A firm rents carving cells to set builders, exhibition workshops and sculptors. It needs a six-axis foam-carving robot with a milling spindle and a rotary table. Crews change monthly and few are trained on robots. They run axes to the end of travel, snag supply lines, sit on the table and store the cell for months unplugged. A crash should cost one cheap part, and position should survive storage. Foam dust gets everywhere.

The cell is anchored to concrete and fed from the firm's 380 V three-phase cabinet. The tool face follows ISO 9409-1-100-6-M8, so that the firm's other tools fit. The spindle is the firm's stock item: 6 kW, water-cooled, 14 kg, 104 mm square, with its cutter tip 350 mm from the middle of its mounting face. It needs power, water both ways and air.

| Need | Target or limit |
|---|---|
| Volume | 100 a year |
| Payload at the tool face, spindle included | 20 kg |
| Reach, waist axis to wrist centre | at least 1,950 mm |
| Workpiece | 1,000 mm across, 1,000 mm high, 50 kg |
| Wrist speed at full reach, sideways and vertical | at least 1.5 m/s |
| Repeatability | within 0.5 mm |
| Cutting force at the tip | 30 N |
| Pull on a snagged supply line | 100 N |
| Load on the table's rim | 1,000 N |
| Position kept without power | at least 240 days |
| Mass without cabinet | at most 900 kg |
| Purchase price, with cabinet | about €45,000 |

## Design

**Getting round a metre of foam**

1. *Links.* The table stands 1,929 mm from the waist axis. The shoulder sits 200 mm ahead of that axis, the upper arm is 1,000 mm long, and the forearm is 975 mm with a 190 mm offset. Reach is 200 + 1,000 + √(975² + 190²) = 2,193 mm. The far side of a 1,000 mm piece lies at 2,429 mm, so the table has to bring it round.

2. *A 600 mm pedestal.* It puts the shoulder at 1,215 mm. To cut a 1,000 mm crown from above, the wrist centre stands 1,592 mm from the shoulder, inside its 1,993 mm, and the forearm slopes down about 30°. With the base on the floor the forearm would rise about 4°, and with the tool straight ahead the pitch axis would have to turn past zero, where the spindle's hanging conduit is not clear.

**Carrying a stretched arm**

3. *Shoulder.* Stretched level, the arm and tool need about 2,270 N m, an estimate still to be tested. A 3 kW, 19 N m motor at 80% efficiency then needs a ratio of at least 150. It runs at 158 rad/s (3,000 W / 19 N m), so 1.5 m/s at 1,993 mm allows at most 209. The choice is 153. A spring balancer would relieve the motor, but it adds cost and another moving unit for crews to damage.

4. *Reducers.* A planetary unit with 3 arcminutes of play gives 1.9 mm at full reach. Cycloidal units therefore drive the three main axes, and strain-wave units drive the wrist. The waist motor stands 117 mm off-axis, to leave the centre free for cables. Its spur pair has 0.24 mm backlash: 0.24 / 91 / 36.75 × 2,193 = 0.16 mm at the wrist.

| Axis | Needed, N m | Rated, N m | Limited by |
|---|---|---|---|
| Waist | acceleration, plus 30 × 2.43 = 73 from the cut | 1,900 | reducer |
| Shoulder | 2,270 | 2,300 | reducer |
| Elbow | about 520, estimated | 1,100 | reducer |
| Roll | 20 × 9.81 × 0.212 + 30 × 0.409 = 54 | 137 | reducer |
| Pitch | 54, plus about 4 for the wrist itself | 63 | reducer |
| Flange | 30 × 0.35 = 10.5, plus tool imbalance | 33 | reducer |

The waist bearing sees about 2,700 N m of tilt against 6,500. The flange bearing, taken at its mounting face, sees 20 × 9.81 × 0.122 + 30 × 0.371 = 35 N m against 90.

5. *Iron behind, aluminium ahead.* Base, turret and upper arm are ductile iron for stiffness. Elbow, neck and fork are A356, because 5 kg more at the wrist would add 98 N m where only 30 are spare. At 100 a year, sand-casting patterns pay. Die-casting tools would not, and welded links need jigs and long seams on every arm.

**A short wrist**

6. *Motors in the fork.* The pitch and flange motors lie across the fork, with belts under its side covers. The flange drive goes on through a cross shaft and a mitre pair. A motor inside the wrist would add its weight to the pitch drive, and its leads would have to cross the pitch axis through 255° of travel.

**Lines that crews will snag**

7. *Spindle lines outside.* Power, water and air hang in one conduit from a boom behind the elbow. Inside the arm they would also have to pass the wrist, whose two reducers are driven by central shafts. Hollow units there would be larger and cost more, against the price. A 100 N pull at the hanger, 603 mm from the boom's root, stresses its 25 × 2 tube to 60,300 / 770 = 78 MPa.

8. *Motor leads in tubes and sleeves.* Nine leads rise through the waist, with 1.5 m hanging in the pedestal to take the twist. Two 50 × 2.5 steel guide tubes carry the arm's leads across the upper arm's plane, in sectors the arm never enters. Every moving stretch of these leads is gripped at both ends, so no motor plug takes a pull.

**Crashes and storage**

9. *Folding buffers.* Thin aluminium cups stop shoulder and elbow. The shoulder's folds at an estimated 38 kN, so 19 mm absorbs about 720 J. One screw frees it. That blow puts 38 kN × 0.19 m = 7.2 kN m into the upper arm, about 45 MPa at its slimmest section.

10. *Encoder cells.* Three lithium AA cells give 3 × 2.4 Ah / 1 mA = 7,200 h, or 300 days, for all seven encoders. They reach the table's encoder only through the cabinet, and unplugged it would lose its position. So a fourth cell sits in a sealed box on the table's foot. One encoder draws about a seventh of the 1 mA, which gives 2.4 Ah × 7 / 1 mA = 16,800 h, or 700 days.

**The table**

11. A right-angle reducer keeps the motor under the 1,100 mm top. A 1,000 N load on the rim tilts it with 550 N m against 4,000. The 15 mm steel top sees about 48 MPa, taken as a strip 240 mm wide. Foam is tacked on a plywood carrier at the bench. Two dowels locate the carrier and four star knobs hold it, so changing work needs no tool.

**Making**

- Sand castings: about 1.5° draft, 3 mm stock on machined faces, openings that carry the cores. Paired bearing and reducer seats are bored in one set-up.
- Laser-cut plate: flat covers, motor plates, grip plates, stay. The cable bracket is also bent.
- Turned: tubes, rings, adapter, trunnion, shaft, tool flange, spindle disc, buffers.
- Milled: wrist body and spindle plate. Hobbed and case-hardened: the waist gears.
- Welded: pedestal, table stand, guide tubes, boom. The top plates of pedestal and stand are faced before it, so their flatness after welding has to be measured before release.
- Routed: carrier board. Cut from sheet: gaskets.
- Bought: motors with brakes and absolute encoders, reducers, belts, mitre gears, bearings, seals, connectors, spindle.

**Assembly and service**

1. Anchor the pedestal and table stand.
2. Join base, waist reducer and turret, and bolt them down. Add the waist motor.
3. Fit the shoulder reducer, upper arm and shoulder motor.
4. Build the elbow with its drives and hang it on the arm.
5. Build the fork and wrist on a bench, shim the mitre gears and tension the belts. Join them to the neck.
6. Draw in the tested harness, plugs first, then close its split grips.
7. Fit spindle, stay and conduit. Zero the axes with pin gauges.

The roll belt is reached through a window in the elbow, and the wrist belts under the fork's side covers. Cells are changed one at a time with the cabinet off but still connected to arm and table.

**Check against the brief**

| Target | Verdict |
|---|---|
| 100 a year | met: processes suit it |
| Payload 20 kg | to be tested: by estimate the shoulder has only 1% to spare, and pitch about 8% |
| Reach | met, 2,193 mm |
| Workpiece | size met, on a 1,100 mm top; load met, as 50 × 9.81 = 491 N is under half the rim load; access to the whole surface to be tested |
| Speed | met at rated motor speed: waist 2.7 m/s, shoulder 2.06 m/s |
| Repeatability | to be tested |
| Cutting force | missed at full stretch, where 30 N × 2.2 m adds 66 N m and the shoulder has 30 to spare; to be tested over the table's centre. So while cutting, the controller keeps the wrist within the 1,950 mm asked: the tool's moment alone then falls by 20 × 9.81 × 0.243 = 48 N m. That leaves 30 + 48 − 66 = 12 N m on an estimated load, so the shoulder's torque has to be measured there |
| Snag pull | to be tested: the boom sees 78 MPa, but stay, gland, grips and the conduit's supply plug are untried, as are the cabinet's plugs at base and table. The table motor's leads need a grip ahead of its plugs |
| Rim load | met: 550 of 4,000 N m, and 48 of the S235 top's 235 MPa |
| Position kept | met by calculation, unplugged too: 300 days for the arm, 700 for the table, from fresh cells. Every day switched off drains them, so the arm's must be changed before storage once 60 days are used |
| Mass | 742 kg estimated; to be weighed, as heavy castings could take it past 800 |
| Price | not costed, which must be done before release; served by sand castings, catalogue drives, outside spindle lines and no balancer |
| Tool face | met: six M8 on 100 mm, 63 mm recess, 8 mm pin |
| Foam dust | missed at the fork: four 6.6 mm clamping holes below and two M8 holes in the hatch open into the motors' room and must be plugged. Missed at the base too: the 4 mm gap under its foot, between the corner pads, and the waist tube's open top let dust in to the connectors and the battery board, and must be sealed. Elsewhere O-rings, sealant, gaskets and shaft seals face it; to be tested |

Weak spots: the shoulder should not be parked stretched with its motor holding; the brake does that. With the conduit fitted, roll is limited to ±90°, pitch to −122.5° to 0 and flange to ±180°. An interlock guards the steepest pitch. The waist has no fixed stop, only bosses for one, and the three wrist axes have no buffers, so the controller alone limits them. An overrun of waist or roll would tear the leads that pass through it, so there the wish that a crash cost one cheap part is missed. So a block with a folding cup on each side must go on those bosses, and roll needs a folding stop too, both at the cost of travel: roll keeps less than one of its one and a half turns; whether an overrun of pitch or flange costs more than a belt has to be tested. The force and stroke of both stops have to be worked out; at the waist they must also spare the shoulder's bearing, which a stretched arm tilts when it is stopped sideways. The turret's dog has to grow as well: it stands 25 mm beyond the rim, half the width of a shoulder cup. A shoulder crash can tilt the waist bearing with 7.2 kN m or more, briefly above its 6.5. Softer, longer shoulder cups must keep it below that; their force and stroke have to be worked out, and may cost travel. The buffers' folding forces are still to be tried. Nothing yields when the spindle strikes table or floor; only the controller keeps it off, so a cheap breakaway part has to be drawn into its mount.

The stops of waist and roll, the softer shoulder cups, the breakaway part, the fork's plugs, the base's seals and the grip for the table's leads are not in the model below yet. I hold its release until they are drawn.

design.py (build123d, millimetres) builds the pieces and their assembly, and ends with product, the parts list, where each made piece names the folder of its shop programs. Its other words: bodies: what moves as one, the first standing still; joins: how the copies of a body hold; joints: a tree, each at 0 in the pose drawn; couples: gears, screws, belts and cables; cables: drawn only; order: each copy with the way it comes from, and how far; show: about six seconds of the product at work; stands: false if it is held, hung or bolted down; mounted: what a wall, door or bench holds; yearly: how many are made in a year; spec: the ratings, loads, sizes and flows of such a product; drives: what moves each axis; tools: tool points with their payload. Part 1 of 5:

FILE: design.py
"""Six-axis foam-carving robot on its pedestal, with milling spindle and rotary table."""

import math
from bisect import bisect
from functools import cache
from itertools import accumulate
from typing import NamedTuple

from build123d import *


# ---------------------------------------------------------------- axes
PEDESTAL_H = 600
SHOULDER_X, SHOULDER_Z = 200, 615  # J2 from J1 and from the foot
ARM_L = 1000  # J2 to J3
ROLL_Z = 190  # J3 to the J4 axis
FOREARM_L = 975  # J3 to the wrist centre
FLANGE_X = 130  # wrist centre to the tool flange
POSE = {"waist": -37, "shoulder": 64, "elbow": 104, "roll": -40.5, "pitch": -78.5, "flange": 7}  # from each axis's zero
LIMITS = {"waist": (-180, 180), "shoulder": (-127.5, 127.5), "elbow": (-152.5, 152.5), "roll": (-270, 270), "pitch": (-122.5, 132.5), "flange": (-270, 270)}
TABLE_AT = (-1322, -1405)

FLOOR = Location()
BASE = Pos(0, 0, PEDESTAL_H)
TURRET = BASE * Rot(0, 0, POSE["waist"] - 90)
ARM = TURRET * Pos(SHOULDER_X, 0, SHOULDER_Z) * Rot(0, POSE["shoulder"] - 90, 0)
ARM_FLAT = ARM * Rot(-90, 0, 0)  # the upper arm is drawn with z along J2
ELBOW = ARM * Pos(ARM_L, 0, 0) * Rot(0, POSE["elbow"], 0)
FORK = ELBOW * Pos(FOREARM_L, 0, ROLL_Z) * Rot(POSE["roll"], 0, 0)
WRIST = FORK * Rot(0, POSE["pitch"], 0)
TOOL = WRIST * Pos(FLANGE_X, 0, 0) * Rot(POSE["flange"], 0, 0)
TABLE = Pos(*TABLE_AT, 0)

# ---------------------------------------------------------------- shop standards
STOCK = 3  # on the machined faces of castings
DRAFT, BLEND = 1.5, 6  # of castings; pads and ribs run into their walls with this radius
PLAY, WIDE_PLAY = 0.04, 0.1  # off every spigot up to 120 across, and off the larger ones
TIGHT = 0.02  # in the seats of bearings
LEAD = 0.8  # lead-in chamfer of a seat
EDGE_BREAK = 0.4  # on the cut edges of plates and castings that a hand meets
PITCH = {3: 0.5, 4: 0.7, 5: 0.8, 6: 1, 8: 1.25, 10: 1.5, 12: 1.75, 16: 2}
CLEARANCE = {3: 3.4, 4: 4.5, 5: 5.5, 6: 6.6, 8: 9, 10: 11, 12: 13.5, 16: 17.5}
HEAD = {3: (5.5, 2.5), 4: (7, 3), 5: (8.5, 4), 6: (10, 5), 8: (13, 6), 10: (16, 8), 12: (18, 10), 16: (24, 14)}  # ISO 4762: diameter, key
COUNTERBORE = {4: 8, 5: 10, 6: 11, 8: 15, 10: 18, 12: 20, 16: 30}
GROOVE = {2: (2.5, 1.6), 3: (4, 2.3)}  # O-ring cord: groove width, depth
KEYWAY = {5: (3, 2.3), 6: (3.5, 2.8), 8: (4, 3.3)}  # DIN 6885 key width: depth in the shaft, in the hub
DRILL_POINT = 140
DOWEL, DOWEL_M6, DOWEL_DEPTH, DOWEL_PLAY = 8, 0.01, 12, 0.03  # pins m6, driven into reamed holes H7; their other ends slide
GAUGE, GAUGE_DEPTH = 6, 10  # each axis is at its zero when the pins of its gauge enter a reamed hole in both links
CLAMPING = 6.6  # holes that hold a casting on the mill
LIP_SEAL_GRIP = 0.3  # of the rubber case, in its bore
PORT, PORT_PITCH, PLUG_L, PLUG_SUNK = 8, 1, 8, 2.5  # grease ports M8x1
UP = (Align.CENTER, Align.CENTER, Align.MIN)
DOWN = (Align.CENTER, Align.CENTER, Align.MAX)
O = (0, 0)


def slip(d):
    """The diameter of the spigot for a seat of d."""
    return d - (PLAY if d <= 120 else WIDE_PLAY)


def polar(r, angle, centre=O):
    return centre[0] + r * math.cos(math.radians(angle)), centre[1] + r * math.sin(math.radians(angle))


def circle_of(pcd, count, start=0, centre=O):
    return [polar(pcd / 2, start + 360 * k / count, centre) for k in range(count)]


def corners(u, v, centre=O):
    return [(centre[0] + a * u, centre[1] + b * v) for a, b in ((1, 1), (-1, 1), (-1, -1), (1, -1))]


def normal(side):
    return Vector(*(int(side[0] + "1") * (side[1] == axis) for axis in "XYZ"))


def plane(side, level, spot=O):
    """The plane that looks toward side ("+X" ... "-Z"), at level on that axis; spot gives the other two coordinates in their order."""
    origin = list(spot)
    origin.insert("XYZ".index(side[1]), level)
    return Plane(tuple(origin), x_dir=(0, 1, 0) if side[1] == "X" else (1, 0, 0), z_dir=normal(side))


def on(frame, side, level, spot=O, spin=0):
    return frame * plane(side, level, spot).location * Rot(0, 0, spin)


def lathed(outline):
    """A solid of revolution about z, from (radius, z) corners; a third number rounds that corner."""
    with BuildPart() as solid:
        with BuildSketch(Plane.XZ) as half:
            Polygon(*[p[:2] for p in outline], align=None)
            for r, z, radius in [p for p in outline if len(p) == 3]:
                fillet(half.vertices().sort_by_distance((r, z, 0))[0], radius)
        revolve(axis=Axis.Z)
    return solid.part


def outline_of(where, points):
    """A sketch on a plane, from corners; a third number rounds that corner."""
    with BuildSketch(where) as shape:
        Polygon(*[p[:2] for p in points], align=None)
        for u, v, radius in [p for p in points if len(p) == 3]:
            fillet(shape.vertices().sort_by_distance((u, v, 0))[0], radius)
    return shape.sketch


def rounded(where, width, height, radius):
    with BuildSketch(where) as shape:
        RectangleRounded(width, height, radius)
    return shape.sketch


def two_circles(where, r1, centre, r2):
    """The outline wrapped round a circle at the origin and a second one."""
    heading = math.degrees(math.atan2(centre[1], centre[0]))
    spread = math.degrees(math.acos((r1 - r2) / math.hypot(*centre)))
    a, b = heading + spread, heading - spread
    with BuildSketch(where) as shape:
        with BuildLine():
            ThreePointArc(polar(r1, a), polar(r1, heading + 180), polar(r1, b))
            Line(polar(r1, b), polar(r2, b, centre))
            ThreePointArc(polar(r2, b, centre), polar(r2, heading, centre), polar(r2, a, centre))
            Line(polar(r2, a, centre), polar(r1, a))
        make_face()
    return shape.sketch


# ---------------------------------------------------------------- machined features
class Flat(NamedTuple):
    """A face milled right across."""
    side: str
    level: float
    spot: tuple
    size: tuple
    stock: float = STOCK

    def cut(self):
        with Locations(plane(self.side, self.level, self.spot)):
            Box(*self.size, self.stock + 0.5, align=UP, mode=Mode.SUBTRACT)


class Seat(NamedTuple):
    """A round recess or bore; core is the opening that is there already, lead the chamfer of a fit."""
    side: str
    level: float
    spot: tuple
    d: float
    depth: float
    core: float = 0
    lead: float = 0

    def cut(self):
        r = self.d / 2
        mouth = [(r + self.lead, 0), (r, -self.lead)] if self.lead else [(r, 0)]
        with Locations(plane(self.side, self.level, self.spot)):
            add(lathed([(0, 0), *mouth, (r, -self.depth), (0, -self.depth)]), mode=Mode.SUBTRACT)


class Pocket(NamedTuple):
    """A rectangular recess or window with round corners; core is the opening that is there already."""
    side: str
    level: float
    spot: tuple
    size: tuple
    radius: float
    depth: float
    core: tuple = ()

    def cut(self):
        extrude(rounded(plane(self.side, self.level, self.spot), *self.size, self.radius), -self.depth, mode=Mode.SUBTRACT)


class Slot(NamedTuple):
    """A through slot with round ends, long in the first coordinate of its plane."""
    side: str
    level: float
    spot: tuple
    width: float
    length: float
    depth: float

    def cut(self):
        with BuildSketch(plane(self.side, self.level, self.spot)) as shape:
            SlotOverall(self.length, self.width)
        extrude(shape.sketch, -self.depth, mode=Mode.SUBTRACT)


class Groove(NamedTuple):
    """A face groove for an O-ring of that bore and cord."""
    side: str
    level: float
    spot: tuple
    bore: float
    cord: float = 3

    def cut(self):
        (width, depth), r = GROOVE[self.cord], (self.bore + self.cord) / 2
        with Locations(plane(self.side, self.level, self.spot)):
            add(lathed([(r - width / 2, 0), (r + width / 2, 0), (r + width / 2, -depth), (r - width / 2, -depth)]), mode=Mode.SUBTRACT)


class Holes(NamedTuple):
    """Drilled holes. thread: (size, pitch, depth); sink: a counterbore (diameter, depth); cone: a countersink's diameter."""
    side: str
    level: float
    spots: list
    d: float
    depth: float
    thread: tuple = ()
    sink: tuple = ()
    cone: float = 0
    reamed: bool = False
    through: bool = False

    def cut(self):
        r = self.d / 2
        top = self.thread[0] / 2 if self.thread else r
        wall = [(top, 0)]
        if self.sink:
            wall = [(self.sink[0] / 2, 0), (self.sink[0] / 2, -self.sink[1]), (top, -self.sink[1])]
        if self.cone:
            wall = [(self.cone / 2, 0), (top, top - self.cone / 2)]
        if self.thread and self.thread[2] < self.depth:
            wall += [(top, -self.thread[2]), (r, -self.thread[2])]
        point = 0 if self.through else r / math.tan(math.radians(DRILL_POINT / 2))
        wall += [(wall[-1][0], -self.depth), (0, -self.depth - point)]
        with Locations(*[plane(self.side, self.level, spot) for spot in self.spots]):
            add(lathed([(0, 0), *wall]), mode=Mode.SUBTRACT)


def tapped(side, level, spots, size, depth):
    return Holes(side, level, spots, round(size - PITCH[size] + 0.01, 1), depth + math.ceil(2.5 * PITCH[size]), (size, PITCH[size], depth))


def tapped_through(side, level, spots, size, depth, pitch=0, threaded=0):
    pitch = pitch or PITCH[size]
    return Holes(side, level, spots, round(size - pitch + 0.01, 1), depth, (size, pitch, threaded or depth), through=True)


def clearance(side, level, spots, size, depth, sink=0):
    return Holes(side, level, spots, CLEARANCE[size], depth, sink=(COUNTERBORE[size], sink) if sink else (), through=True)


def countersunk(side, level, spots, size, depth):  # for ISO 10642
    return Holes(side, level, spots, CLEARANCE[size], depth, cone=2.24 * size, through=True)


def dowelled(side, level, spots, through=0):
    return Holes(side, level, spots, DOWEL, through or DOWEL_DEPTH, reamed=True, through=bool(through))


def located(side, level, spots, depth):
    return Holes(side, level, spots, DOWEL + DOWEL_PLAY, depth, reamed=True, through=True)


def gauged(side, level, spot, through=0):
    return Holes(side, level, [spot], GAUGE, through or GAUGE_DEPTH, reamed=True, through=bool(through))


def ports(side, level, spots, depth):
    return tapped_through(side, level, spots, PORT, depth, PORT_PITCH, PLUG_L + 5 if depth > 2 * PORT else 0)


def machine(*features):
    for feature in features:
        feature.cut()


class Round(NamedTuple):
    """A turned piece along z: its outside and its bore as steps (diameter, z where the step ends), from start."""
    start: float
    outside: list
    inside: list = ()
    edge: float = 0.5

    def wall(self, steps, outward):
        """Corners (radius, z) of the outside (1) or the bore (-1), with every projecting edge chamfered."""
        points, z0, e = [], self.start, self.edge
        for k, (d, z1) in enumerate(steps):
            r = d / 2
            for z, way, j in ((z0, 1, k - 1), (z1, -1, k + 1)):
                step = outward * (d - steps[j][0]) / 2 if 0 <= j < len(steps) else 99
                c = min(e, step / 2)
                points += [(r - outward * c, z), (r, z + way * c)][::way] if step > 0 else [(r, z)]
            z0 = z1
        return points

    def solid(self):
        bore = self.wall(self.inside, -1) if self.inside else [(0, self.start), (0, self.outside[-1][1])]
        return lathed(self.wall(self.outside, 1) + bore[::-1])


class Stop(NamedTuple):
    """Two buffers on cast lugs, one at each end of an axis's range; a striker on the upper arm meets them squarely.
    A buffer is a thin aluminium cup that folds up under a nearly even force, and is renewed after a crash."""
    axis: tuple  # x, z
    middle: float  # of the sector that the arm never enters, about y
    angle: float  # of the axis, where the striker touches
    r: float
    y: float
    striker: float  # its half width
    buffer: tuple  # diameter, length, floor under the screw's head, wall
    screw: int
    draft: float = 0

    def seat(self, way):
        side = "+Z" if way > 0 else "-Z"
        arm = Pos(self.axis[0], 0, self.axis[1]) * Rot(0, self.middle - way * (180 - self.angle), 0)
        return on(arm, side, -way * (self.striker + self.buffer[1]), (self.r, self.y))

    def seats(self):
        return [self.seat(way) * Rot(way * self.draft, 0, 0) for way in (1, -1)]

    def lug(self, way, points):
        """x and z of corners that are given outward from the buffer's axis and behind its seat."""
        return [(p.X, p.Z) for p in [(self.seat(way) * Pos(out, 0, -behind)).position for out, behind in points]]

    def cup(self):
        """Corners (radius, z) of a buffer; the chamfer on its rim starts the first fold."""
        d, length, floor, wall = self.buffer
        r, hole, edge = d / 2, CLEARANCE[self.screw] / 2, wall / 4
        return [(hole, 0), (r, 0), (r, length - edge), (r - edge, length), (r - wall, length), (r - wall, floor), (hole, floor)]

    def holes(self):
        return tapped("+Z", 0, [O], self.screw, 2 * self.screw + 2)

    def cut(self):
        with Locations(*self.seats()):
            self.holes().cut()


# ---------------------------------------------------------------- bought drives, by their data sheets
class Servo(NamedTuple):
    """AC servo motor: its flange lies on z = 0, the shaft points up, the sockets toward -y."""
    name: str
    frame: float
    pcd: float
    screw: int
    pilot: float
    pilot_h: float
    flange: float
    shaft: float
    shaft_l: float
    key: tuple  # width, length
    end_screw: int
    lengths: tuple  # stator, brake, encoder
    kg: float

    def holes(self, centre=O):
        return circle_of(self.pcd, 4, 45, centre)

    def sockets(self):
        """z of the power socket and of the encoder socket."""
        stator, brake, encoder = self.lengths
        return -stator - 0.45 * brake, -stator - brake - 0.6 * encoder


LARGE = Servo("AC servo motor 3 kW, 400 V, 19 N m, 150 flange, with 24 V brake, absolute encoder, thermal protector and shaft oil seal", 150, 165, 10, 130, 5, 14, 28, 58, (8, 40), 10, (160, 62, 50), 19)
MEDIUM = Servo("AC servo motor 1.8 kW, 400 V, 11.5 N m, 130 flange, with 24 V brake, absolute encoder, thermal protector and shaft oil seal", 130, 145, 8, 110, 5, 12, 22, 55, (6, 32), 8, (128, 52, 44), 11)
SMALL = Servo("AC servo motor 750 W, 2.4 N m, 80 flange, with 24 V brake, absolute encoder and thermal protector", 80, 90, 6, 70, 3, 8, 19, 35, (6, 20), 6, (85, 35, 25), 3.2)
TINY = Servo("AC servo motor 400 W, 1.3 N m, 60 flange, with 24 V brake, absolute encoder and thermal protector", 60, 70, 5, 50, 3, 7, 14, 30, (5, 16), 5, (75, 33, 25), 1.7)
SOCKET_H, SOCKET_DEPTH, SOCKET_WALL, MOTOR_PLUG_L = 10, 8, 2, 46
SOCKET_THREADS = (23, 17)  # circular connectors: M23 for power and brake, M17 for the encoder
KEY_END = 2  # a key stops short of its shaft's end by this


class Reducer(NamedTuple):
    """A reducer unit with its own output bearing: the flange seats on z = 0, the output looks up."""
    name: str
    ratio: float
    flange: tuple  # diameter, thickness
    bolts: tuple  # circle, count, size
    spigot: tuple  # diameter, depth
    body: tuple  # diameter, height
    output: tuple  # diameter, height
    output_bolts: tuple  # circle, count, size, thread depth
    bore: float  # in the output, for the input
    seal: tuple  # outside diameter, width
    kg: tuple  # case, output, input
    grease: float = 0  # the grease passes through the gearing at this radius

    def holes(self, centre=O):
        return circle_of(*self.bolts[:2], 180 / self.bolts[1], centre)

    def output_holes(self, centre=O):
        return circle_of(*self.output_bolts[:2], 180 / self.output_bolts[1], centre)


J1 = Reducer("hollow cycloidal reducer with angular-contact bearings, 314 flange, 36.75 to 1, 1900 N m, tilt 6500 N m", 36.75, (314, 24), (292, 16, 10), (266, 28), (266, 50), (220, 60), (180, 12, 12, 24), 81, (250, 10), (16.5, 16.5, 1.6), 52)
J2 = Reducer("compact two-stage cycloidal reducer with angular-contact bearings, 280 flange, 153 to 1, 2300 N m, tilt 5000 N m", 153, (280, 24), (258, 16, 10), (232, 38), (232, 50), (200, 60), (160, 12, 12, 24), 29, (222, 10), (12.5, 16, 1.1), 40)
J3 = Reducer("compact two-stage cycloidal reducer with angular-contact bearings, 216 flange, 121 to 1, 1100 N m, tilt 2500 N m", 121, (216, 18), (198, 16, 8), (160, 24), (180, 36), (150, 45), (124, 12, 10, 21), 39, (170, 8), (5.5, 7, 0.45), 31)
J4 = Reducer("strain wave reducer, hollow unit 40, sealed and filled with grease, crossed roller bearing, 50 to 1, 137 N m, tilt 840 N m, bore 46", 50, (175, 14), (158, 12, 6), (140, 40), (140, 26), (118, 30), (88, 12, 6, 14), 56, (132, 6), (5.2, 1.5, 0.62))
J5 = Reducer("strain wave reducer, unit 25 with input shaft, crossed roller bearing, 80 to 1, 63 N m, tilt 150 N m", 80, (115, 9), (102, 12, 4), (90, 27.5), (90, 16), (76, 21), (57, 12, 4, 10.5), 21, (85, 4), (1.4, 0.5, 0.15))
J6 = Reducer("strain wave reducer, unit 20 with input shaft, crossed roller bearing, 50 to 1, 33 N m, tilt 90 N m", 50, (95, 8), (84, 12, 3), (74, 25.5), (74, 14), (62, 19), (46, 8, 4, 8), 21, (70, 4), (0.9, 0.3, 0.15))
J7 = Reducer("right-angle cycloidal reducer for turntables, 380 flange, 150 to 1, 1000 N m, tilt 4000 N m", 150, (380, 20), (345, 8, 12), (120, 6), (300, 150), (240, 164), (200, 12, 10, 22), 0, (270, 12), (38, 22, 1.2))
GREASE_WAY = 8
J1_INPUT = dict(bore=66, shaft=80, end=100, low=-44, pcd=84, screw=6, thread=10)
J4_INPUT = dict(bore=46, shaft=55, end=64, low=-64, pcd=55, screw=4, thread=7)
J4_PILOT = (66, 3)  # recess in the J4 output
J7_INPUT = (75, 215)  # height of the input axis, and the motor face from the centre
J7_BOSS = (100, 8)
STUB, STUB_KEY = 14, (5, 16)  # shaft ends and keys in the wrist
BELT_PITCH, BELT_W = 5, 9  # HTD 5M
J4_BELT, J5_BELT, J6_BELT = (30, 60, 80), (24, 30, 127), (24, 40, 168)  # teeth: motor pulley, driven pulley, belt
PULLEY_HUB, PULLEY_L, PULLEY_RIM, SET_SCREW_Z = 8, 21, 1.25, 4.5
MOTOR_PLATE_T = 6


def pulley_radius(teeth):
    return teeth * BELT_PITCH / (2 * math.pi) - 0.572


# ---------------------------------------------------------------- harness
ARM_LEADS, ARM_LEADS_AT = ("J3 encoder", "J3 power", "J5", "J6", "J4"), (0, -7)  # they lie in a ring; its middle in the grommets
RING_SPOTS = dict(zip(ARM_LEADS, circle_of(23, 5, 90)))
LEAD_D = {"J1 power": 13.5, "J2 power": 13.5, "J3 power": 12, "J1 encoder": 7, "J2 encoder": 7, "J3 encoder": 7, "J4": 11, "J5": 11, "J6": 11}
WAIST_SPOTS = {"J1 power": (1, 17), "J2 power": (14.5, 10.5), "J1 encoder": (-18, 7), "J2 encoder": (-12, 15), **dict(zip(ARM_LEADS, circle_of(23, 5, 90, ARM_LEADS_AT)))}
GRIP, GRIP_T, GRIP_HOLES = (72, 116), 4, [(0, 46), (0, -46)]  # two plates hold all nine leads, at the connectors and on the turret
GROMMET, GROMMET_LIP = 56, 4  # hole in the plate; width and thickness of the lips
LOOP_X, LOOP_Z, LOOP_R = -66, -420, 85  # between the grips they hang in a loop in the pedestal: 1.5 m take the twist of J1
# Steel guide tubes take the leads of J3 to J6 across the upper arm's plane, in the sectors that the arm never enters. The motor plugs pass through them.
GUIDE_D, GUIDE_WALL, GUIDE_BEND, GUIDE_HOLE, GUIDE_THREAD = 50, 2.5, 75, 50.5, 14  # the thread is M50x1.5, as on steel conduit
GUIDE_STRAIGHT = 1.5 * GUIDE_D  # the bender's jaws hold this
GUIDE_FLANGE, GUIDE_FLANGE_T, GUIDE_SCREWS = (76, 62), 6, (31, 20)  # across the plane of the bends, and in it: the key passes beside the tube
GUIDE_BORE, BUSH_BORE = GUIDE_D - 2 * GUIDE_WALL, 38
BUSH_L, BUSH_LIP, BUSH_SQUEEZE = 12, 3, 0.6  # a rubber bush keeps the leads off a tube's edge; a grip has a hole for each lead, and its seat squeezes it onto them
CONDUIT_D, FITTING_SEAT = 34.5, 10  # corrugated conduit NW29, for the spindle's lines
SLEEVE_D = 42.5  # two-part corrugated conduit NW36, round the leads behind the upper arm
SWIVEL_L, SWIVEL_SEAT, SWIVEL_ON = 56, 30, GUIDE_THREAD - 2
SPIRAL_D = 10  # the leads of J5 and J6 in the forearm

# ---------------------------------------------------------------- pedestal
PEDESTAL = (500, 556)
PEDESTAL_WALL, PEDESTAL_BEND, PEDESTAL_TOP = 8, 16, 24.5  # the top is faced from plate of 25
FLOOR_PLATE, FLOOR_T = (620, 680), 15
ANCHORS, ANCHOR_HOLE = corners(280, 310), 18
FLOOR_CLAMPING = clearance("+Z", FLOOR_T, corners(215, 200), 6, FLOOR_T)  # inside the pedestal; hold the plate while its edges are broken
PEDESTAL_OPENING = 290  # for the loop of the harness

# ---------------------------------------------------------------- base
FOOT, FOOT_T, FOOT_PAD, FOOT_RELIEF = 438, 25, 100, 4
FOOT_BOLTS, FOOT_DOWELS = corners(185, 185), [(190, 140), (-190, -140)]
COLUMN = (190, 171, 252)  # radius at the foot, radius at the top, height
COLUMN_WALL, DECK_Z = 13, 226
J1_OUT_Z = 248
J1_Z = J1_OUT_Z + J1.output[1]
BOX_X, BOX_W, BOX_H = -230, 184, 182
BOX_TURNS = (0, -90)  # the connectors' box, and one like it at the rear for the encoders' cells
BOX_WINDOW, BOX_Z = (132, 124), 96
BOX_SCREWS = corners(77, 72, (0, BOX_Z))
GASKET_FREE, GASKET_T, SPACER_D, PLATE_T, PLATE = 6, 4, 10, 4, (172, 162)  # the spacers set the foam's squeeze


class Connector(NamedTuple):
    """A panel connector to MIL-DTL-5015."""
    at: tuple
    barrel: float
    thread: float
    flange: float
    pitch: float

    def holes(self, centre=O):
        return corners(self.pitch / 2, self.pitch / 2, centre)


CONNECTORS = [Connector((36, 0), 52, 57, 63.5, 49.2), Connector((-40, 0), 41, 44.5, 50.8, 39.7)]  # power in shell 36, encoders in shell 28
CONNECTOR_REAR, CONNECTOR_T, CONNECTOR_H, POST_L = 14, 4, 23, 100
EARTH_AT, BOND_AT, BOND_STUD, EARTH_WASHER = (-130, 195), (-197, 130), (-48, -50), (15, 8.4, 0.8)
TERMINAL_HOLE = 8.4  # hole in the palm
TERMINAL_B = 12.5  # palm width
TERMINAL_T = 2.0  # palm thickness
TERMINAL_L = 27  # length overall
TERMINAL_TUBE = 6.8  # tube diameter
TERMINAL_INNER = 4.8  # tube bore
TERMINAL_BARREL = 9  # tube length for the crimp
BOARD, BOARD_T, BOARD_HOLES, STANDOFF_H = (120, 100), 1.6, corners(55, 45), 10
BOARD_HOLE, BOARD_SOCKET, CELLS = 3.2, (-20, -35), [(8, y) for y in (28, 6, -16)]
CELL_PEG, CELL_PEGS = 2.64, [(x + u, y + v) for x, y in CELLS for u, v in ((-2.75, -6), (-49.23, 6))]  # of the AA cells' holders
TUBE_SEAT_Z, TUBE_BORE = J1_OUT_Z - 5, 54
BASE_TUBE = Round(TUBE_SEAT_Z + 0.1, [(89.9, J1_OUT_Z), (60, 410)], [(TUBE_BORE, 410)])
STOP_BOSSES, STOP_BOSS_D, STOP_BOSS_Z = [(x, 202) for x in (-60, 60)], 40, 196  # take the block of a stop that narrows the range of J1
RIM_LEVEL, DRAIN_Z, DRAIN, DRAIN_L = COLUMN[1] + 2, 237, (12, 1.5), 10  # the old grease of J1 leaves here
BASE_CLAMPING = Holes("+Z", FOOT_T + 2, corners(102, 208), CLAMPING, FOOT_T, through=True)  # hold the casting on the mill
BASE_SEAL, TUBE_SEAL = Groove("+Z", J1_OUT_Z, O, 120), Groove("+Z", TUBE_SEAT_Z, O, 66)
BASE_UNDER = [*[Flat("-Z", 0, spot, (FOOT_PAD + 8, FOOT_PAD + 8)) for spot in corners((FOOT - FOOT_PAD) / 2, (FOOT - FOOT_PAD) / 2)],
              clearance("-Z", 0, FOOT_BOLTS, 16, FOOT_T + 2), dowelled("-Z", 0, FOOT_DOWELS[:1], FOOT_T + 2),
              Holes("-Z", 0, FOOT_DOWELS[1:], DOWEL + 0.2, FOOT_T + 2, through=True),  # the second pin only clocks the base
              Holes("-Z", DECK_Z, J1.output_holes(), CLEARANCE[12], 24, sink=(22, 2), through=True)]
BASE_TOP = [Flat("+Z", COLUMN[2], O, (350, 350)), Seat("+Z", COLUMN[2], O, J1.output[0], COLUMN[2] - J1_OUT_Z, 50, LEAD),
            Seat("+Z", J1_OUT_Z, O, 90, J1_OUT_Z - TUBE_SEAT_Z, 50, 0.5), Seat("+Z", TUBE_SEAT_Z, O, TUBE_BORE + 2, TUBE_SEAT_Z - DECK_Z + 1, 50), BASE_SEAL, TUBE_SEAL,
            *[Seat("+Z", FOOT_T + 2, spot, 32, 2, CLEARANCE[16]) for spot in FOOT_BOLTS], Seat("+Z", FOOT_T + 2, EARTH_AT, 32, 2), Seat("+Z", FOOT_T + 2, BOND_AT, 48, 2),
            *[Seat("+Z", STOP_BOSS_Z + STOCK, spot, STOP_BOSS_D + 4, STOCK) for spot in STOP_BOSSES]]
BASE_DRAIN = Holes("-X", -RIM_LEVEL, [(0, DRAIN_Z)], DRAIN[0] - DRAIN[1], RIM_LEVEL - J1.grease + 5, (*DRAIN, DRAIN_L + 6))
BASE_SIDE = [tapped("-X", BOX_X, BOX_SCREWS, 6, 13), tapped("+Y", -BOX_X, BOX_SCREWS, 6, 13), tapped("+Z", FOOT_T, [EARTH_AT, BOND_AT], 8, 14), tapped("+Z", STOP_BOSS_Z, STOP_BOSSES, 16, 24),
             BASE_DRAIN, Holes("+Z", J1_OUT_Z, [(-J1.grease, 0)], GREASE_WAY, J1_OUT_Z - DRAIN_Z), gauged("+X", RIM_LEVEL, (0, DRAIN_Z))]

# ---------------------------------------------------------------- turret
MODULE, BACKLASH = 2, 0.12
J1_TEETH = (26, 91)  # pinion, wheel
J1_MOTOR, J1_MOTOR_Z, J1_PAD = (-MODULE * sum(J1_TEETH) / 2, 0), 412, 162
SKIRT_Z, SKIRT_R, RIM_R, RIM_Z, PARTING_Z = 254, 164, 178, 342, 322
DOME = (160, 128, 408)  # radius below, radius above, top
CHAMBER_R, CHAMBER_Z, WAIST_SEAL = 113, 384, (60, 80, 8)
SKIRT_BORE, WAIST_CORE = J1.flange[0] + 2, J1.spigot[0] - 2 * STOCK  # the core also leaves room round the screw of the J1 pinion
J2_AT = (SHOULDER_X, SHOULDER_Z)
J2_Y, J2_MOTOR_Y = -90, 97
HOUSING_R, HOUSING_CREASE, HOUSING_CONE, MOTOR_PAD = 146, -20, (88, 17), 156
WEB_Y, WEB_T, BUTTRESS_T = -68, 38, 26
# The neck under the shoulder housing: height, rear, front, and the x and y of the buttress's edge.
TURRET_ROWS = [(352, 56, 134, 124, 70), (406, 36, 259, 253, 122), (440, 42, 276, 253, 119), (475, 52, 296, 253, 105), (510, 62, 314, 253, 77), (545, 70, 326, 253, 38), (585, 76, 332, 253, 6)]
LUG_ANGLE, LUG_R, LUG_W, LUG_T = 123, 236, 70, 30
LUG_HOLE_R, LUG_PITCH = 218, 30
LUG_HOLES = [polar(side * LUG_PITCH / 2, LUG_ANGLE + 90, polar(LUG_HOLE_R, LUG_ANGLE + turn)) for turn in (0, 180) for side in (-1, 1)]
STRIKER_X, LOCK_AT = 186, polar(185, -51, J2_AT)  # the boss takes the lock for transport
J2_STOP = Stop(J2_AT, 90, 129, 190, -96, 25, (50, 40, 5, 2.5), 8)  # a buffer folds at 38 kN: the 730 J of the arm at full speed take 19 of its 25 mm
J2_LUG, J2_GUSSET = [(-34, 0), (30, 0), (30, 28), (-34, 48)], [(30, 28), (30, 0), (8, -40), (-50, -62), (-80, 40), (-34, 48)]
EYE_Y, EYE_T, EYE_TOP = -48, 18, 820
GRIP_Z, GRIP_BOSS = 420, 20
J2_GUIDE_AT, J2_GUIDE_Y, J2_GUIDE_BACK, J2_GUIDE_TURN = (SHOULDER_X, SHOULDER_Z - 195), WEB_Y - 2, -318, 75
J2_GUIDE_END = polar(GUIDE_BEND * math.tan(math.radians(J2_GUIDE_TURN / 2)) + GUIDE_STRAIGHT, 180 - J2_GUIDE_TURN, (J2_GUIDE_BACK, J2_GUIDE_AT[1]))
J2_GUIDE = [(SHOULDER_X, y, z) for y, z in ((WEB_Y + WEB_T - BUSH_LIP, J2_GUIDE_AT[1]), (J2_GUIDE_BACK, J2_GUIDE_AT[1]), J2_GUIDE_END)]
DOME_PORTS, DOME_PORT_Z, DOME_PORT_R = (42, 74), 372, 146  # grease inlet and vent of J1
J2_PORT = ports("-X", SHOULDER_X - HOUSING_R, [(-38, SHOULDER_Z)], HOUSING_R - CHAMBER_R + 2)  # on the motor's side of the gearing
J1_CASE_SEAL, J1_MOTOR_SEAL = Groove("-Z", J1_Z, O, 272), Groove("+Z", J1_MOTOR_Z, J1_MOTOR, 137)
J2_CASE_SEAL, J2_MOTOR_SEAL = Groove("-Y", J2_Y, J2_AT, 238), Groove("+Y", J2_MOTOR_Y, J2_AT, 137)
TURRET_FIRST = [tapped_through("+Z", PARTING_Z + LUG_T, LUG_HOLES, 6, LUG_T, threaded=20), tapped("+Y", WEB_Y + 60, [LOCK_AT], 12, 20), J2_PORT,
                Holes("+Y", EYE_Y, [(SHOULDER_X, EYE_TOP - 42)], 7, EYE_T, through=True)]
TURRET_UNDER = [Seat("-Z", SKIRT_Z - STOCK, O, 340, STOCK, SKIRT_BORE - 2 * STOCK), Seat("-Z", SKIRT_Z, O, SKIRT_BORE, J1_Z - SKIRT_Z - STOCK, SKIRT_BORE - 2 * STOCK),
                Seat("-Z", J1_Z - STOCK, O, SKIRT_BORE, STOCK, WAIST_CORE), Seat("-Z", J1_Z, O, J1.spigot[0], 30, WAIST_CORE, LEAD),
                Seat("-Z", CHAMBER_Z, O, 80, 9, 56, LEAD), Seat("-Z", CHAMBER_Z + 9, O, 62, 16, 56), J1_CASE_SEAL, tapped("-Z", J1_Z, J1.holes(), 10, 19)]
TURRET_TOP = [Seat("+Z", J1_MOTOR_Z + STOCK, J1_MOTOR, 214, STOCK, 124), Seat("+Z", J1_MOTOR_Z, J1_MOTOR, LARGE.pilot, 8, 124, LEAD), J1_MOTOR_SEAL,
              tapped("+Z", J1_MOTOR_Z, LARGE.holes(J1_MOTOR), 10, 19),
              Pocket("+Z", PARTING_Z + 30, (J1_MOTOR[0] - J1_PAD / 2 - 16.3, 0), (34, 70), 11, 31)]  # the casting's gate is trimmed here
TURRET_ARM_SIDE = [Seat("-Y", J2_Y - STOCK, J2_AT, 296, STOCK, 2 * CHAMBER_R), Seat("-Y", J2_Y, J2_AT, J2.spigot[0], 40, 2 * CHAMBER_R, LEAD), J2_CASE_SEAL,
                   tapped("-Y", J2_Y, J2.holes(J2_AT), 10, 19)]
TURRET_MOTOR_SIDE = [Seat("+Y", J2_MOTOR_Y + STOCK, J2_AT, 212, STOCK, 124), Seat("+Y", J2_MOTOR_Y, J2_AT, LARGE.pilot, 8, 124, LEAD), J2_MOTOR_SEAL,
                     tapped("+Y", J2_MOTOR_Y, LARGE.holes(J2_AT), 10, 19)]
TURRET_GUIDE_SEAT = [Pocket("-Y", J2_GUIDE_Y - STOCK, J2_GUIDE_AT, (GUIDE_FLANGE[0] + 16, GUIDE_FLANGE[1] + 16), 10.5, STOCK), Seat("-Y", J2_GUIDE_Y, J2_GUIDE_AT, GUIDE_HOLE, WEB_T + 3), tapped("-Y", J2_GUIDE_Y, corners(*GUIDE_SCREWS, J2_GUIDE_AT), 6, 14)]
TURRET_LAST = [tapped("+Z", GRIP_Z, GRIP_HOLES, 6, 14), gauged("+Y", SKIRT_R + 1, (0, SKIRT_Z + 14), 8), gauged("+Y", EYE_Y, (SHOULDER_X, SHOULDER_Z + STRIKER_X), EYE_T)]
J1_GEAR_Z = J1_Z - J1_INPUT["low"]
CENTRE_GEAR = Round(-3, [(MODULE * (J1_TEETH[1] + 2), 22)], [(J1_INPUT["end"], 0), (J1_INPUT["bore"], 12), (150, 22)])
CENTRE_GEAR_HOLES = [clearance("+Z", 12, circle_of(J1_INPUT["pcd"], 6), 6, 12)]
WAIST_PINION = Round(LARGE.pilot_h + 1, [(42, 35), (MODULE * (J1_TEETH[0] + 2), LARGE.shaft_l + 1)], [(LARGE.shaft, LARGE.shaft_l + 1)])
BRACKET_T, BRACKET_BEND, BRACKET_W, BRACKET_FOOT, BRACKET_H, BRACKET_BAR = 6, 6, 28, 58, 118, (76, 26)

# ---------------------------------------------------------------- upper arm (z along J2)
ARM_MID, ARM_WALL = -228, 9
ARM_ROWS = [(0, 112, -264, -160), (130, 108, -268, -168), (280, 95, -280, -181), (450, 86, -289, -190), (600, 84, -291, -192), (760, 86, -289, -190), (900, 92, -280, -180), (ARM_L, 93, -272, -172)]  # x, half width, back, front
ARM_FULLNESS = 7
LUG_SPREAD = 35  # of the clamping lugs on a hub, either side of the arm's end


class Hub(NamedTuple):
    at: tuple
    r: float
    face: float  # the reducer's output lies here
    floor: float  # and the screw heads here
    back: float
    opening: float
    relief: float
    reducer: Reducer
    end: str  # the side where the arm ends

    def lugs(self):
        return [(self.at[0] + normal(self.end).X * x, y) for x, y in (polar(self.r + 8, side * LUG_SPREAD) for side in (1, -1))]

    def feeds(self):
        """Angles of the ribs that feed the cover's rim and the two lugs in the mould; a riser stands over each."""
        return [(0 if self.end == "+X" else 180) + turn for turn in (-115, -LUG_SPREAD, LUG_SPREAD, 115)]

    def port(self):
        """Into the relief, on the output's side of the gearing."""
        return ports(self.end, self.at[0] + normal(self.end).X * self.r, [(0, self.face - RELIEF_DEPTH + 4)], self.r - self.relief / 2 + 8)

    def cover_holes(self):
        return circle_of(self.opening + 18, 6, 30, self.at)

    def seal(self):
        return Groove("+Z", self.face, self.at, self.relief + 14)


J3_Y = -115
HUBS = [Hub(O, 122, J2_Y - J2.output[1], -174, -274, 186, 108, J2, "-X"), Hub((ARM_L, 0), 102, J3_Y - J3.output[1], -182, -282, 148, 84, J3, "+X")]
HUB_RIM, RELIEF_DEPTH, COVER_T = 4, 15, 3
FEED_RIB, FEED_RIB_BACK = 30, 2  # width of a rib in a hub; its face lies this far behind the edge of the opening
STRIKER_Z = -72
STRIKER_ROWS = [(STRIKER_Z + STOCK, 0, 52, 44), (-112, 5, 66, 50), (-150, 17, 106, 66), (-186, 36, 176, 100)]  # z, shift, length, width
STRIKER_CORE = [(-146, 14, 40, 20), (-190, 32, 112, 52)]  # hollows the striker's root from inside the arm
J3_STOP = Stop(O, 0, 153.5, 150, -134, 18, (40, 25, 4, 2), 6, DRAFT)  # a buffer folds at 24 kN: 230 J take 10 of its 15 mm
J3_STRIKER_ROWS = [(-114, 0, 44, 34), (-158, 0, 52, 38), (-190, -10, 110, 110)]
ARM_PAD_X, ARM_PAD, ARM_PAD_Z, ARM_WINDOW = 610, (440, 104), -296, (400, 60)
ARM_COVER_PITCH, CLAMP_X = 42, 585
ARM_COVER_SCREWS = [(ARM_PAD_X + x, side * ARM_COVER_PITCH) for x in (-200, -100, 100, 200) for side in (-1, 1)]
CLAMP_SCREWS = [(CLAMP_X, side * ARM_COVER_PITCH) for side in (-1, 1)]
ARM_COVER_HOLES = sorted(ARM_COVER_SCREWS + CLAMP_SCREWS)
CLAMP, CLAMP_GRIP = (60, ARM_PAD[1], 33), (48, 20)  # a half of the harness clamp on the arm cover; diameter and length of the grip in it
CLAMP_Z = ARM_PAD_Z - COVER_T - CLAMP[2]
ARCH_R, ARCH_Y = 128, -540  # of the sleeve from the clamp to the axis of J3
LUG_D, LUG_HALF = 30, 9
ARM_CLAMPING = Holes("+Z", ARM_MID + LUG_HALF, [spot for hub in HUBS for spot in hub.lugs()], CLAMPING, 2 * LUG_HALF, through=True)  # lugs hold the casting on the machine
ARM_PORTS = [hub.port() for hub in HUBS]
STRIKER_TOP = [Flat("+Z", STRIKER_Z, (STRIKER_X, 0), (58, 50)), tapped("+Z", STRIKER_Z, [(STRIKER_X + 12, -10), (STRIKER_X - 12, 10)], 8, 14)]
ARM_GAUGES = [gauged("+Z", STRIKER_Z, (STRIKER_X, 0)), gauged("+Y", HUBS[1].r, (ARM_L, HUBS[1].face - 11))]
ARM_FRONT = [feature for hub in HUBS for feature in (
    Seat("+Z", hub.face + HUB_RIM + STOCK, hub.at, 2 * hub.r + 2, STOCK, hub.relief), Seat("+Z", hub.face + HUB_RIM, hub.at, hub.reducer.output[0], HUB_RIM, hub.relief, LEAD), hub.seal())]
ARM_BACK = [*[feature for hub in HUBS for feature in (
    Seat("-Z", hub.back - STOCK, hub.at, 2 * hub.r - 6, STOCK, hub.opening), tapped("-Z", hub.back, hub.cover_holes(), 5, 11),
    clearance("-Z", hub.floor - 2, hub.reducer.output_holes(hub.at), hub.reducer.output_bolts[2], hub.face - hub.floor + 2, 2))],
    Flat("-Z", ARM_PAD_Z, (ARM_PAD_X, 0), (ARM_PAD[0] + 6, ARM_PAD[1] + 6)), tapped("-Z", ARM_PAD_Z, ARM_COVER_HOLES, 6, 16)]

# ---------------------------------------------------------------- elbow
ELBOW_WALL = 10
DRUM_R, BULGE_AT, BULGE_R, DRUM_Y, DRUM_BACK, DRUM_COVER_T = 115, (134, 59), 56, 220, -105, 5
DRUM_SCREWS = [*[polar(DRUM_R - 8, a) for a in (90, 180, 270)], *[polar(BULGE_R - 8, a, BULGE_AT) for a in (100, -12)], (110, -38)]
CASE_X, CASE_Z, CASE_Y, CASE_EDGE, CASE_BLEND = (22, 273), (94, 358), 100, 36, 6
REAR_X, REAR_Z, REAR_OPENING, REAR_AT = 27, 206, (124, 124), (0, 279)
REAR_SCREWS = corners(76, 46, REAR_AT)
REAR_END, REAR_SEAT, REAR_WALL, REAR_FLANGE = -38, 15, 6, 12
BOOM_AT, NOTCH_X = (0, 312), 4  # a boom stands in the notch of the rear cover, and carries the spindle's conduit behind the drum
BOOM_D, BOOM_WALL, BOOM_BEND, BOOM_FOOT, BOOM_FOOT_T, BOOM_X = 25, 2, 50, 52, 6, NOTCH_X + 2
BOOM = [(BOOM_X - 1, *BOOM_AT), (-320, *BOOM_AT), (-320, BOOM_AT[0], -250)]
HANGER_Z, HANGER_W, HANGER_DROP, HANGER_TURN = -230, 30, 55, 38
STRIPS, STRIP, STRIP_Z, STRIP_PITCH = (100, 190), (27, 160), 376, 60
J4_AT, J4_X = (0, ROLL_Z), 312
J4_SPAN, J4_PAD_X, MOTOR_WALL_X = 84, 212, (214, 226)
J4_MOTOR, J4_MOTOR_X = (0, ROLL_Z + J4_SPAN), J4_PAD_X - MOTOR_PLATE_T
J4_PLATE, J4_SLOTS, J4_PULLEY_HOLE = (86, 120), corners(26, 51), 64
J4_PLATE_SCREWS = [(y, J4_MOTOR[1] + z) for z, y in J4_SLOTS]
WINDOW_AT, WINDOW, WINDOW_COVER = (198, 235), (116, 120), (134, 148)  # on the arm's side: a hand reaches the belt of J4 and the plugs of J5 and J6
WINDOW_SCREWS = corners(46, 67, WINDOW_AT)
SOCKETS, SOCKET_POSTS, SOCKET_POST_L = [(-17, 0), (17, 0)], [(-28, 33), (28, 33)], 50  # behind the roll tube, from its axis
SOCKET_PLATE, SOCKET_PLATE_AT, SOCKET_BARREL, SOCKET_REAR, SOCKET_NUT = (76, 56), (0, 11), 22, 20, (27, 5)
NOSE_X, NOSE_W, J3_LUG = 196, 84, [(-24, 0), (24, 0)]  # the drum's nose carries the guide tube and the lug of the stop
NOSE_CORE = [(-4, (137, 0), (76, 54)), (50, (125, 11), (30, 30))]  # hollows the slope over the nose: y, middle, size
J3_GUIDE_AT, J3_GUIDE_X, J3_GUIDE_BACK = (-55, 0), 325, -330
J3_GUIDE_END = J3_GUIDE_BACK - GUIDE_BEND - GUIDE_STRAIGHT
J3_GUIDE = [(NOSE_X - 22, *J3_GUIDE_AT), (J3_GUIDE_X, *J3_GUIDE_AT), (J3_GUIDE_X, J3_GUIDE_BACK, 0), (0, J3_GUIDE_BACK, 0), (0, J3_GUIDE_END, 0)]
MARK_X, MARK_R = J4_X - 12, 107  # boss for the gauge of J4
POINTER = [(36, -14, -4, 92, 2), (0, -20, J4_X + STOCK - MARK_X, 104, 1)]  # a pad round it points at the ring: y, and from the boss its rear, its tip, its height and its slope
J4_CASE_SEAL = Groove("+X", J4_X, J4_AT, 144, 2)
ELBOW_FIRST = [tapped("+Z", STRIP_Z, [(x, y * STRIP_PITCH) for x in STRIPS for y in (-1, 0, 1)], 8, 15)]
ELBOW_ARM_SIDE = [Seat("-Y", DRUM_BACK - STOCK, O, 244, STOCK, 174), Seat("-Y", DRUM_BACK, O, 180, 21, 174, LEAD), tapped_through("-Y", DRUM_BACK, J3.holes(), 8, 20),
                  Pocket("-Y", -CASE_Y, WINDOW_AT, WINDOW, 12, ELBOW_WALL + 1), tapped_through("-Y", -CASE_Y, WINDOW_SCREWS, 4, ELBOW_WALL)]
ELBOW_DRUM_SIDE = [Flat("+Y", DRUM_Y, (37, 0), (316, 240)), tapped("+Y", DRUM_Y, DRUM_SCREWS, 4, 12.5)]
ELBOW_FRONT = [Seat("+X", J4_X + STOCK, J4_AT, 200, STOCK, 134), Seat("+X", J4_X, J4_AT, J4.spigot[0], 42, 134, LEAD), Seat("+X", MOTOR_WALL_X[1], J4_AT, 56, 2, 38),
               Seat("+X", MOTOR_WALL_X[1] - 2, J4_AT, 44, 14, 38, 0.5), J4_CASE_SEAL, tapped("+X", J4_X, J4.holes(J4_AT), 6, 13)]
ELBOW_GUIDE_SEAT = [Pocket("+X", NOSE_X + 2 * STOCK, J3_GUIDE_AT, (GUIDE_FLANGE[1] + 10, NOSE_W + 8), 10.5, 2 * STOCK), Seat("+X", NOSE_X, J3_GUIDE_AT, GUIDE_HOLE, 22), tapped("+X", NOSE_X, corners(*GUIDE_SCREWS[::-1], J3_GUIDE_AT), 6, 14)]
ELBOW_GAUGES = [gauged("-Z", -DRUM_R - 3, (0, DRUM_BACK + 11)), gauged("+Z", ROLL_Z + MARK_R, (MARK_X, 0))]
ELBOW_REAR = [Pocket("-X", REAR_X - 6, (0, REAR_Z + 90), (240, 180), 10, 6, (118, 118)), tapped_through("-X", REAR_X, REAR_SCREWS, 6, REAR_FLANGE)]
J4_BED = Pocket("-X", J4_PAD_X - STOCK, J4_MOTOR, (J4_PLATE[1] + 16, J4_PLATE[0] + 16), 30, STOCK)
MOTOR_WALL_HOLES = [tapped_through("-X", J4_PAD_X, J4_PLATE_SCREWS, 6, MOTOR_WALL_X[1] - J4_PAD_X),
                    Holes("-X", J4_PAD_X, SMALL.holes(J4_MOTOR), COUNTERBORE[6], 2),  # room for the tips of the motor's screws
                    tapped_through("+X", MOTOR_WALL_X[1], [(y, ROLL_Z + z) for y, z in SOCKET_POSTS], 5, MOTOR_WALL_X[1] - MOTOR_WALL_X[0])]


def boom_screws(centre=O):
    return circle_of(40, 4, 45, centre)


REAR_COVER_FACE = [Flat("+X", REAR_X, REAR_AT, (206, 176))]
REAR_COVER_HOLES = [Holes("-X", REAR_END, REAR_SCREWS, CLEARANCE[6], REAR_X - REAR_END, sink=(12, REAR_SEAT - REAR_END), through=True),
                    Seat("-X", NOTCH_X - 1, BOOM_AT, BOOM_FOOT + 2, BOOM_X - NOTCH_X + 1), tapped_through("-X", BOOM_X, boom_screws(BOOM_AT), 5, 8)]
J3_MOTOR_Y = -50
J3_ADAPTER = Round(0, [(J3.flange[0], DRUM_BACK - J3_Y), (slip(180), J3_MOTOR_Y - J3_Y)], [(J3.spigot[0], 26), (120, 51), (MEDIUM.pilot, J3_MOTOR_Y - J3_Y)], LEAD)
J3_SPIN = 112.5  # the motor's sockets point into the drum's bulge
J3_CASE_SEAL, J3_MOTOR_SEAL = Groove("-Z", 0, O, 168), Groove("+Z", J3_MOTOR_Y - J3_Y, O, 117)
J3_ADAPTER_HOLES = [clearance("-Z", 0, J3.holes(), 8, DRUM_BACK - J3_Y), J3_CASE_SEAL, tapped("+Z", J3_MOTOR_Y - J3_Y, MEDIUM.holes(), 8, 20), J3_MOTOR_SEAL]
J3_PORT = ports("+Z", J3_MOTOR_Y - J3_Y, [(-75, 0)], J3_MOTOR_Y - J3_Y - J3_ADAPTER.inside[0][1])  # on the motor's side of the gearing, under the drum cover
ROLL_PULLEY = Round(-3, [(2 * pulley_radius(J4_BELT[1]), 19)], [(J4_INPUT["end"], 0), (J4_INPUT["bore"], 10), (70, 19)])  # without flanges, so that it slides into the belt
ROLL_PULLEY_SCREWS = circle_of(J4_INPUT["pcd"], 6)
ROLL_BORE, ROLL_END, ROLL_LEADS_R = 40, J4_X + 49, 12

ROLL_SPOTS = circle_of(2 * ROLL_LEADS_R, 2)  # of the leads of J5 and J6
ROLL_TUBE = Round(MOTOR_WALL_X[0], [(44.08, MOTOR_WALL_X[1] - 2), (52, MOTOR_WALL_X[1] + 1), (44, ROLL_END)], [(ROLL_BORE, ROLL_END)])
RING_D, RING_L, ROLL_SEAL = 186, 44, (110, 130, 12)
ROLL_TUBE_SEAL, ROLL_TUBE_SEAL_Z = (44, 58, 7), 8  # keeps the grease of J4 out of the neck
ROLL_RING = Round(0.3, [(RING_D, RING_L)], [(J4.flange[0] + 1, J4.flange[1]), (J4.body[0], 27), (122, 31), (130, RING_L)], LEAD)
ROLL_RING_HOLES = [clearance("+Z", RING_L, J4.holes(), 6, RING_L - J4.flange[1])]
J4_OUT_X = J4_X + J4.output[1]
NECK_SCREWS, NECK_DOWEL = circle_of(154, 8, 22.5), [(0, -77)]
ROLL_FLANGE = Round(-J4_PILOT[1] + 0.5, [(slip(J4_PILOT[0]), 0), (110, 26), (slip(170), 46)], [(50, ROLL_TUBE_SEAL_Z), (ROLL_TUBE_SEAL[1], 28), (102, 46)], LEAD)
ROLL_FLANGE_HOLES = [clearance("+Z", 28, J4.output_holes(), 6, 28), tapped_through("+Z", 46, NECK_SCREWS, 8, 20), dowelled("+Z", 46, NECK_DOWEL)]

# ---------------------------------------------------------------- forearm (from the wrist centre)
NECK_X = J4_OUT_X + 26 - FOREARM_L
NECK_D, NECK_BORE, NECK_FLANGE_T, NECK_RECESS = 114, 94, 36, 20
NECK_MOUTH, NECK_LEADS_R, NECK_LEADS = 62, 22, (120, 0)  # the front bore, and where the leads of J5 and J6 pass it
NECK_SPOTS = [polar(NECK_LEADS_R, angle) for angle in NECK_LEADS]
FORK_X, NECK_PLATE, NECK_PLATE_T, NECK_SPIGOT = -418, (182, 116), 22, (76, 5)
FORK_SCREWS = [(y, z) for y, z in NECK_SCREWS if abs(z) < NECK_PLATE[1] / 2]  # the driver reaches the neck screws behind the plate through these holes
FORK_DOWEL = [(78, 0)]
NECK_REAR = [Flat("-X", NECK_X, O, (198, 198)), Seat("-X", NECK_X + NECK_RECESS - STOCK, O, 164, STOCK, NECK_BORE), Seat("-X", NECK_X, O, 170, NECK_RECESS, 164, LEAD),
             clearance("-X", NECK_X + NECK_RECESS, NECK_SCREWS, 8, NECK_FLANGE_T - NECK_RECESS), located("-X", NECK_X + NECK_RECESS, NECK_DOWEL, NECK_FLANGE_T - NECK_RECESS)]
NECK_FRONT = [clearance("+X", FORK_X, FORK_SCREWS, 10, NECK_PLATE_T), located("+X", FORK_X, FORK_DOWEL, NECK_PLATE_T), gauged("+Z", RING_D / 2, (NECK_X + 28, 0))]
FORK_Y, FORK_Z, FORK_WALL = 100, 58, 10
GAP_Y, GAP_X, GAP_NOSE = 63, -168, -122
J5_Y = 66
SHAFT_BEARING, CHEEK_BEARING, SHAFT_SEAL = (15, 32, 9), (70, 90, 10), (15, 32, 7)
ROOM_X, ROOM_Y = (-396, -182), 72
BAY_X, BAY_Z, BAY_Y = (-396, -64), 47, 84
HATCH_X, HATCH, HATCH_Z, HATCH_OPENING = -299, (210, 126), 59, (160, 80)
HATCH_SCREWS = [(HATCH_X + x, y) for x in (-91, 0, 91) for y in (-51, 51)]
HATCH_HOLES = [(HATCH_X - 42, 12), (HATCH_X + 42, -12)]
J5_MOTOR_X, J6_MOTOR_X, PULLEY_Y = -250, -340, 98.5
J5_PLATE, J5_SLOTS, J6_PLATE, J6_SLOTS = (126, 86), corners(51, 26), (103, 72), corners(40, 22)
SIDE_X, SIDE_H, SIDE_WALL, SIDE_SEAT = -412, 26, 5, 6
SIDE_SCREWS = [*[(x, side * 52) for x in (-370, -246, -122, 0) for side in (1, -1)], (52, 0), (-404, 28), (-404, -28)]
J5_GAUGE_X = -25


def shifted(spots, x):
    return [(u + x, v) for u, v in spots]


def fork_side(side, motor_x, motor, plate, slots):
    sign = normal(side).Y
    window = (motor.frame + 8, motor.frame + 4)
    return [Flat(side, sign * FORK_Y, ((FORK_X + FORK_Z) / 2, 0), (FORK_Z - FORK_X + 10, 2 * FORK_Z + 14)), Seat(side, sign * FORK_Y, O, CHEEK_BEARING[1], FORK_Y - GAP_Y + 1, 84, LEAD),
            Pocket(side, sign * (BAY_Y + 2), (motor_x, 0), (plate[0] + 6, plate[1] + 4), 6.5, 2), Pocket(side, sign * BAY_Y, (motor_x, 0), window, 6.5, BAY_Y - ROOM_Y + 2),
            tapped_through(side, sign * BAY_Y, shifted(slots, motor_x), 6, BAY_Y - ROOM_Y), tapped(side, sign * FORK_Y, SIDE_SCREWS, 5, 12)]


# The bores of both cheeks are finished in line, in one set-up. One takes the J5 reducer; in the other, H7, the outer ring of the cheek bearing can slide.
FORK_J5_SIDE = [*fork_side("+Y", J5_MOTOR_X, SMALL, J5_PLATE, J5_SLOTS), clearance("+Y", FORK_Y, J5.holes(), 4, FORK_Y - J5_Y, 7)]
FORK_J6_SIDE = fork_side("-Y", J6_MOTOR_X, TINY, J6_PLATE, J6_SLOTS)
FORK_BACK_FACE = Seat("-Y", GAP_Y - 1, O, 124, J5_Y - GAP_Y + 1, J5.spigot[0])  # the J5 reducer's flange lies here
FORK_TOP = [Flat("+Z", HATCH_Z, (HATCH_X, 0), (HATCH[0] + 4, HATCH[1] + 4)), tapped_through("+Z", HATCH_Z, HATCH_SCREWS, 6, FORK_WALL + 3),
            tapped("+Z", FORK_Z, [(FORK_X + 8, y) for y in (-10, 10)], 4, 7), gauged("+Z", FORK_Z, (J5_GAUGE_X, -81))]
FORK_CLAMPING = Holes("-Z", -FORK_Z, [(HATCH_X + x, y) for x in (-35, 65) for y in (-28, 28)], CLAMPING, FORK_WALL, through=True)  # hold the casting on the mill
FORK_REAR = [Flat("-X", FORK_X, O, (2 * FORK_Y + 10, 2 * FORK_Z + 4)), Seat("-X", FORK_X, O, NECK_SPIGOT[0], 7, 66, LEAD), tapped("-X", FORK_X, FORK_SCREWS, 10, 20.5), dowelled("-X", FORK_X, FORK_DOWEL)]
SIDE_COVER_FACE = [Flat("-Z", 0, ((SIDE_X + FORK_Z) / 2, 0), (FORK_Z - SIDE_X + 6, 2 * FORK_Z + 6))]
SIDE_COVER_HOLES = [Holes("+Z", SIDE_H, SIDE_SCREWS, CLEARANCE[5], SIDE_H, sink=(13, SIDE_H - SIDE_SEAT), through=True)]

# ---------------------------------------------------------------- wrist
WRIST_Y, WRIST_TOP, J6_X, WRIST_EDGE = 49, 60, 90, 3
WRIST_OUTLINE = [(J6_X, 49), (50, WRIST_TOP), (-54, WRIST_TOP), (-68, 46), (-68, -46), (-54, -WRIST_TOP), (50, -WRIST_TOP), (J6_X, -49)]
J5_OUT_Y, WRIST_FLOOR, WRIST_BORE = J5_Y - J5.output[1], 34, 66
TRUNNION_SCREWS = circle_of(80, 6, 30)
WRIST_J5_SIDE = [Seat("+Y", WRIST_Y, O, J5.output[0], WRIST_Y - J5_OUT_Y, 0, 0.5), clearance("+Y", J5_OUT_Y, J5.output_holes(), 4, J5_OUT_Y - WRIST_FLOOR)]
WRIST_J6_SIDE = [Seat("-Y", -WRIST_Y, O, WRIST_BORE, WRIST_Y + WRIST_FLOOR, 0, LEAD), tapped("-Y", -WRIST_Y, TRUNNION_SCREWS, 4, 11.5)]
WRIST_FRONT = [Seat("+X", J6_X, O, J6.spigot[0], 27, 0, LEAD), Seat("+X", J6_X - 27, O, 58, 50), tapped("+X", J6_X, J6.holes(), 3, 9)]
WRIST_PORTS = [ports("-X", WRIST_OUTLINE[3][0], [(0, 20)], 48), ports("-Z", -WRIST_TOP, [(38, 0)], 34)]  # grease inlet and outlet
WRIST_GAUGE = gauged("+Z", WRIST_TOP, (J5_GAUGE_X, 0))  # for J5 and J6
MITRE_MODULE, MITRE_TEETH, MITRE_FACE, MITRE_BACK, MITRE_HUB = 1.5, 25, 7, 41, 30  # 5.5 m/s at the full speed of J6
MITRE_BACKLASH, SHIM_D, SHIM_T = 0.1, 20, 1  # the pair's backlash is set by shim rings DIN 988, 0.7 to 1.3 thick, behind each hub
MITRE_SHOULDER = MITRE_BACK + SHIM_T
SHAFT_SEAT = SHAFT_BEARING[1] - TIGHT / 2  # K7; both rings are pressed, so these bearings have the clearance C3
SHAFT_BEARINGS_Y, CHEEK_BEARING_Y, SHAFT_SEAL_Y = (45, 75), 65, 87  # two levers in the fork's gap push the cheek bearing off, and bare the trunnion's screws
TRUNNION = Round(43, [(slip(WRIST_BORE), WRIST_Y), (89, WRIST_Y + 6), (72.5, CHEEK_BEARING_Y), (CHEEK_BEARING[0] + TIGHT / 2, 82), (CHEEK_BEARING[0] - 2, 95)],
                 [(SHAFT_SEAT, 54), (28, 75), (SHAFT_SEAT, 95)])
TRUNNION_HOLES = [clearance("+Z", WRIST_Y + 6, TRUNNION_SCREWS, 4, 6)]
TRUNNION_GROOVE = (67, CHEEK_BEARING_Y + CHEEK_BEARING[2], 2.65)  # DIN 471: diameter, start, width
CROSS_SHAFT = Round(19, [(STUB - 0.02, MITRE_SHOULDER), (19, SHAFT_BEARINGS_Y[0]), (SHAFT_BEARING[0] + TIGHT / 2, PULLEY_Y), (STUB - 0.02, PULLEY_Y + PULLEY_L - 0.5)])
CROSS_SHAFT_GROOVE = (14.3, SHAFT_BEARINGS_Y[1] + SHAFT_BEARING[2], 1.1)
CROSS_SHAFT_KEYS = (30, PULLEY_Y + 10.5)
J6_OUT_X = J6_X + J6.output[1]
# The tool face is ISO 9409-1-100-6-M8.
TOOL_PCD, TOOL_RECESS = 100, 63
TOOL_SCREWS, TOOL_DOWEL, MOUNT_SCREWS = circle_of(TOOL_PCD, 6), [polar(TOOL_PCD / 2, 270)], [polar(TOOL_PCD / 2, a) for a in (30, 150, 210, 330)]
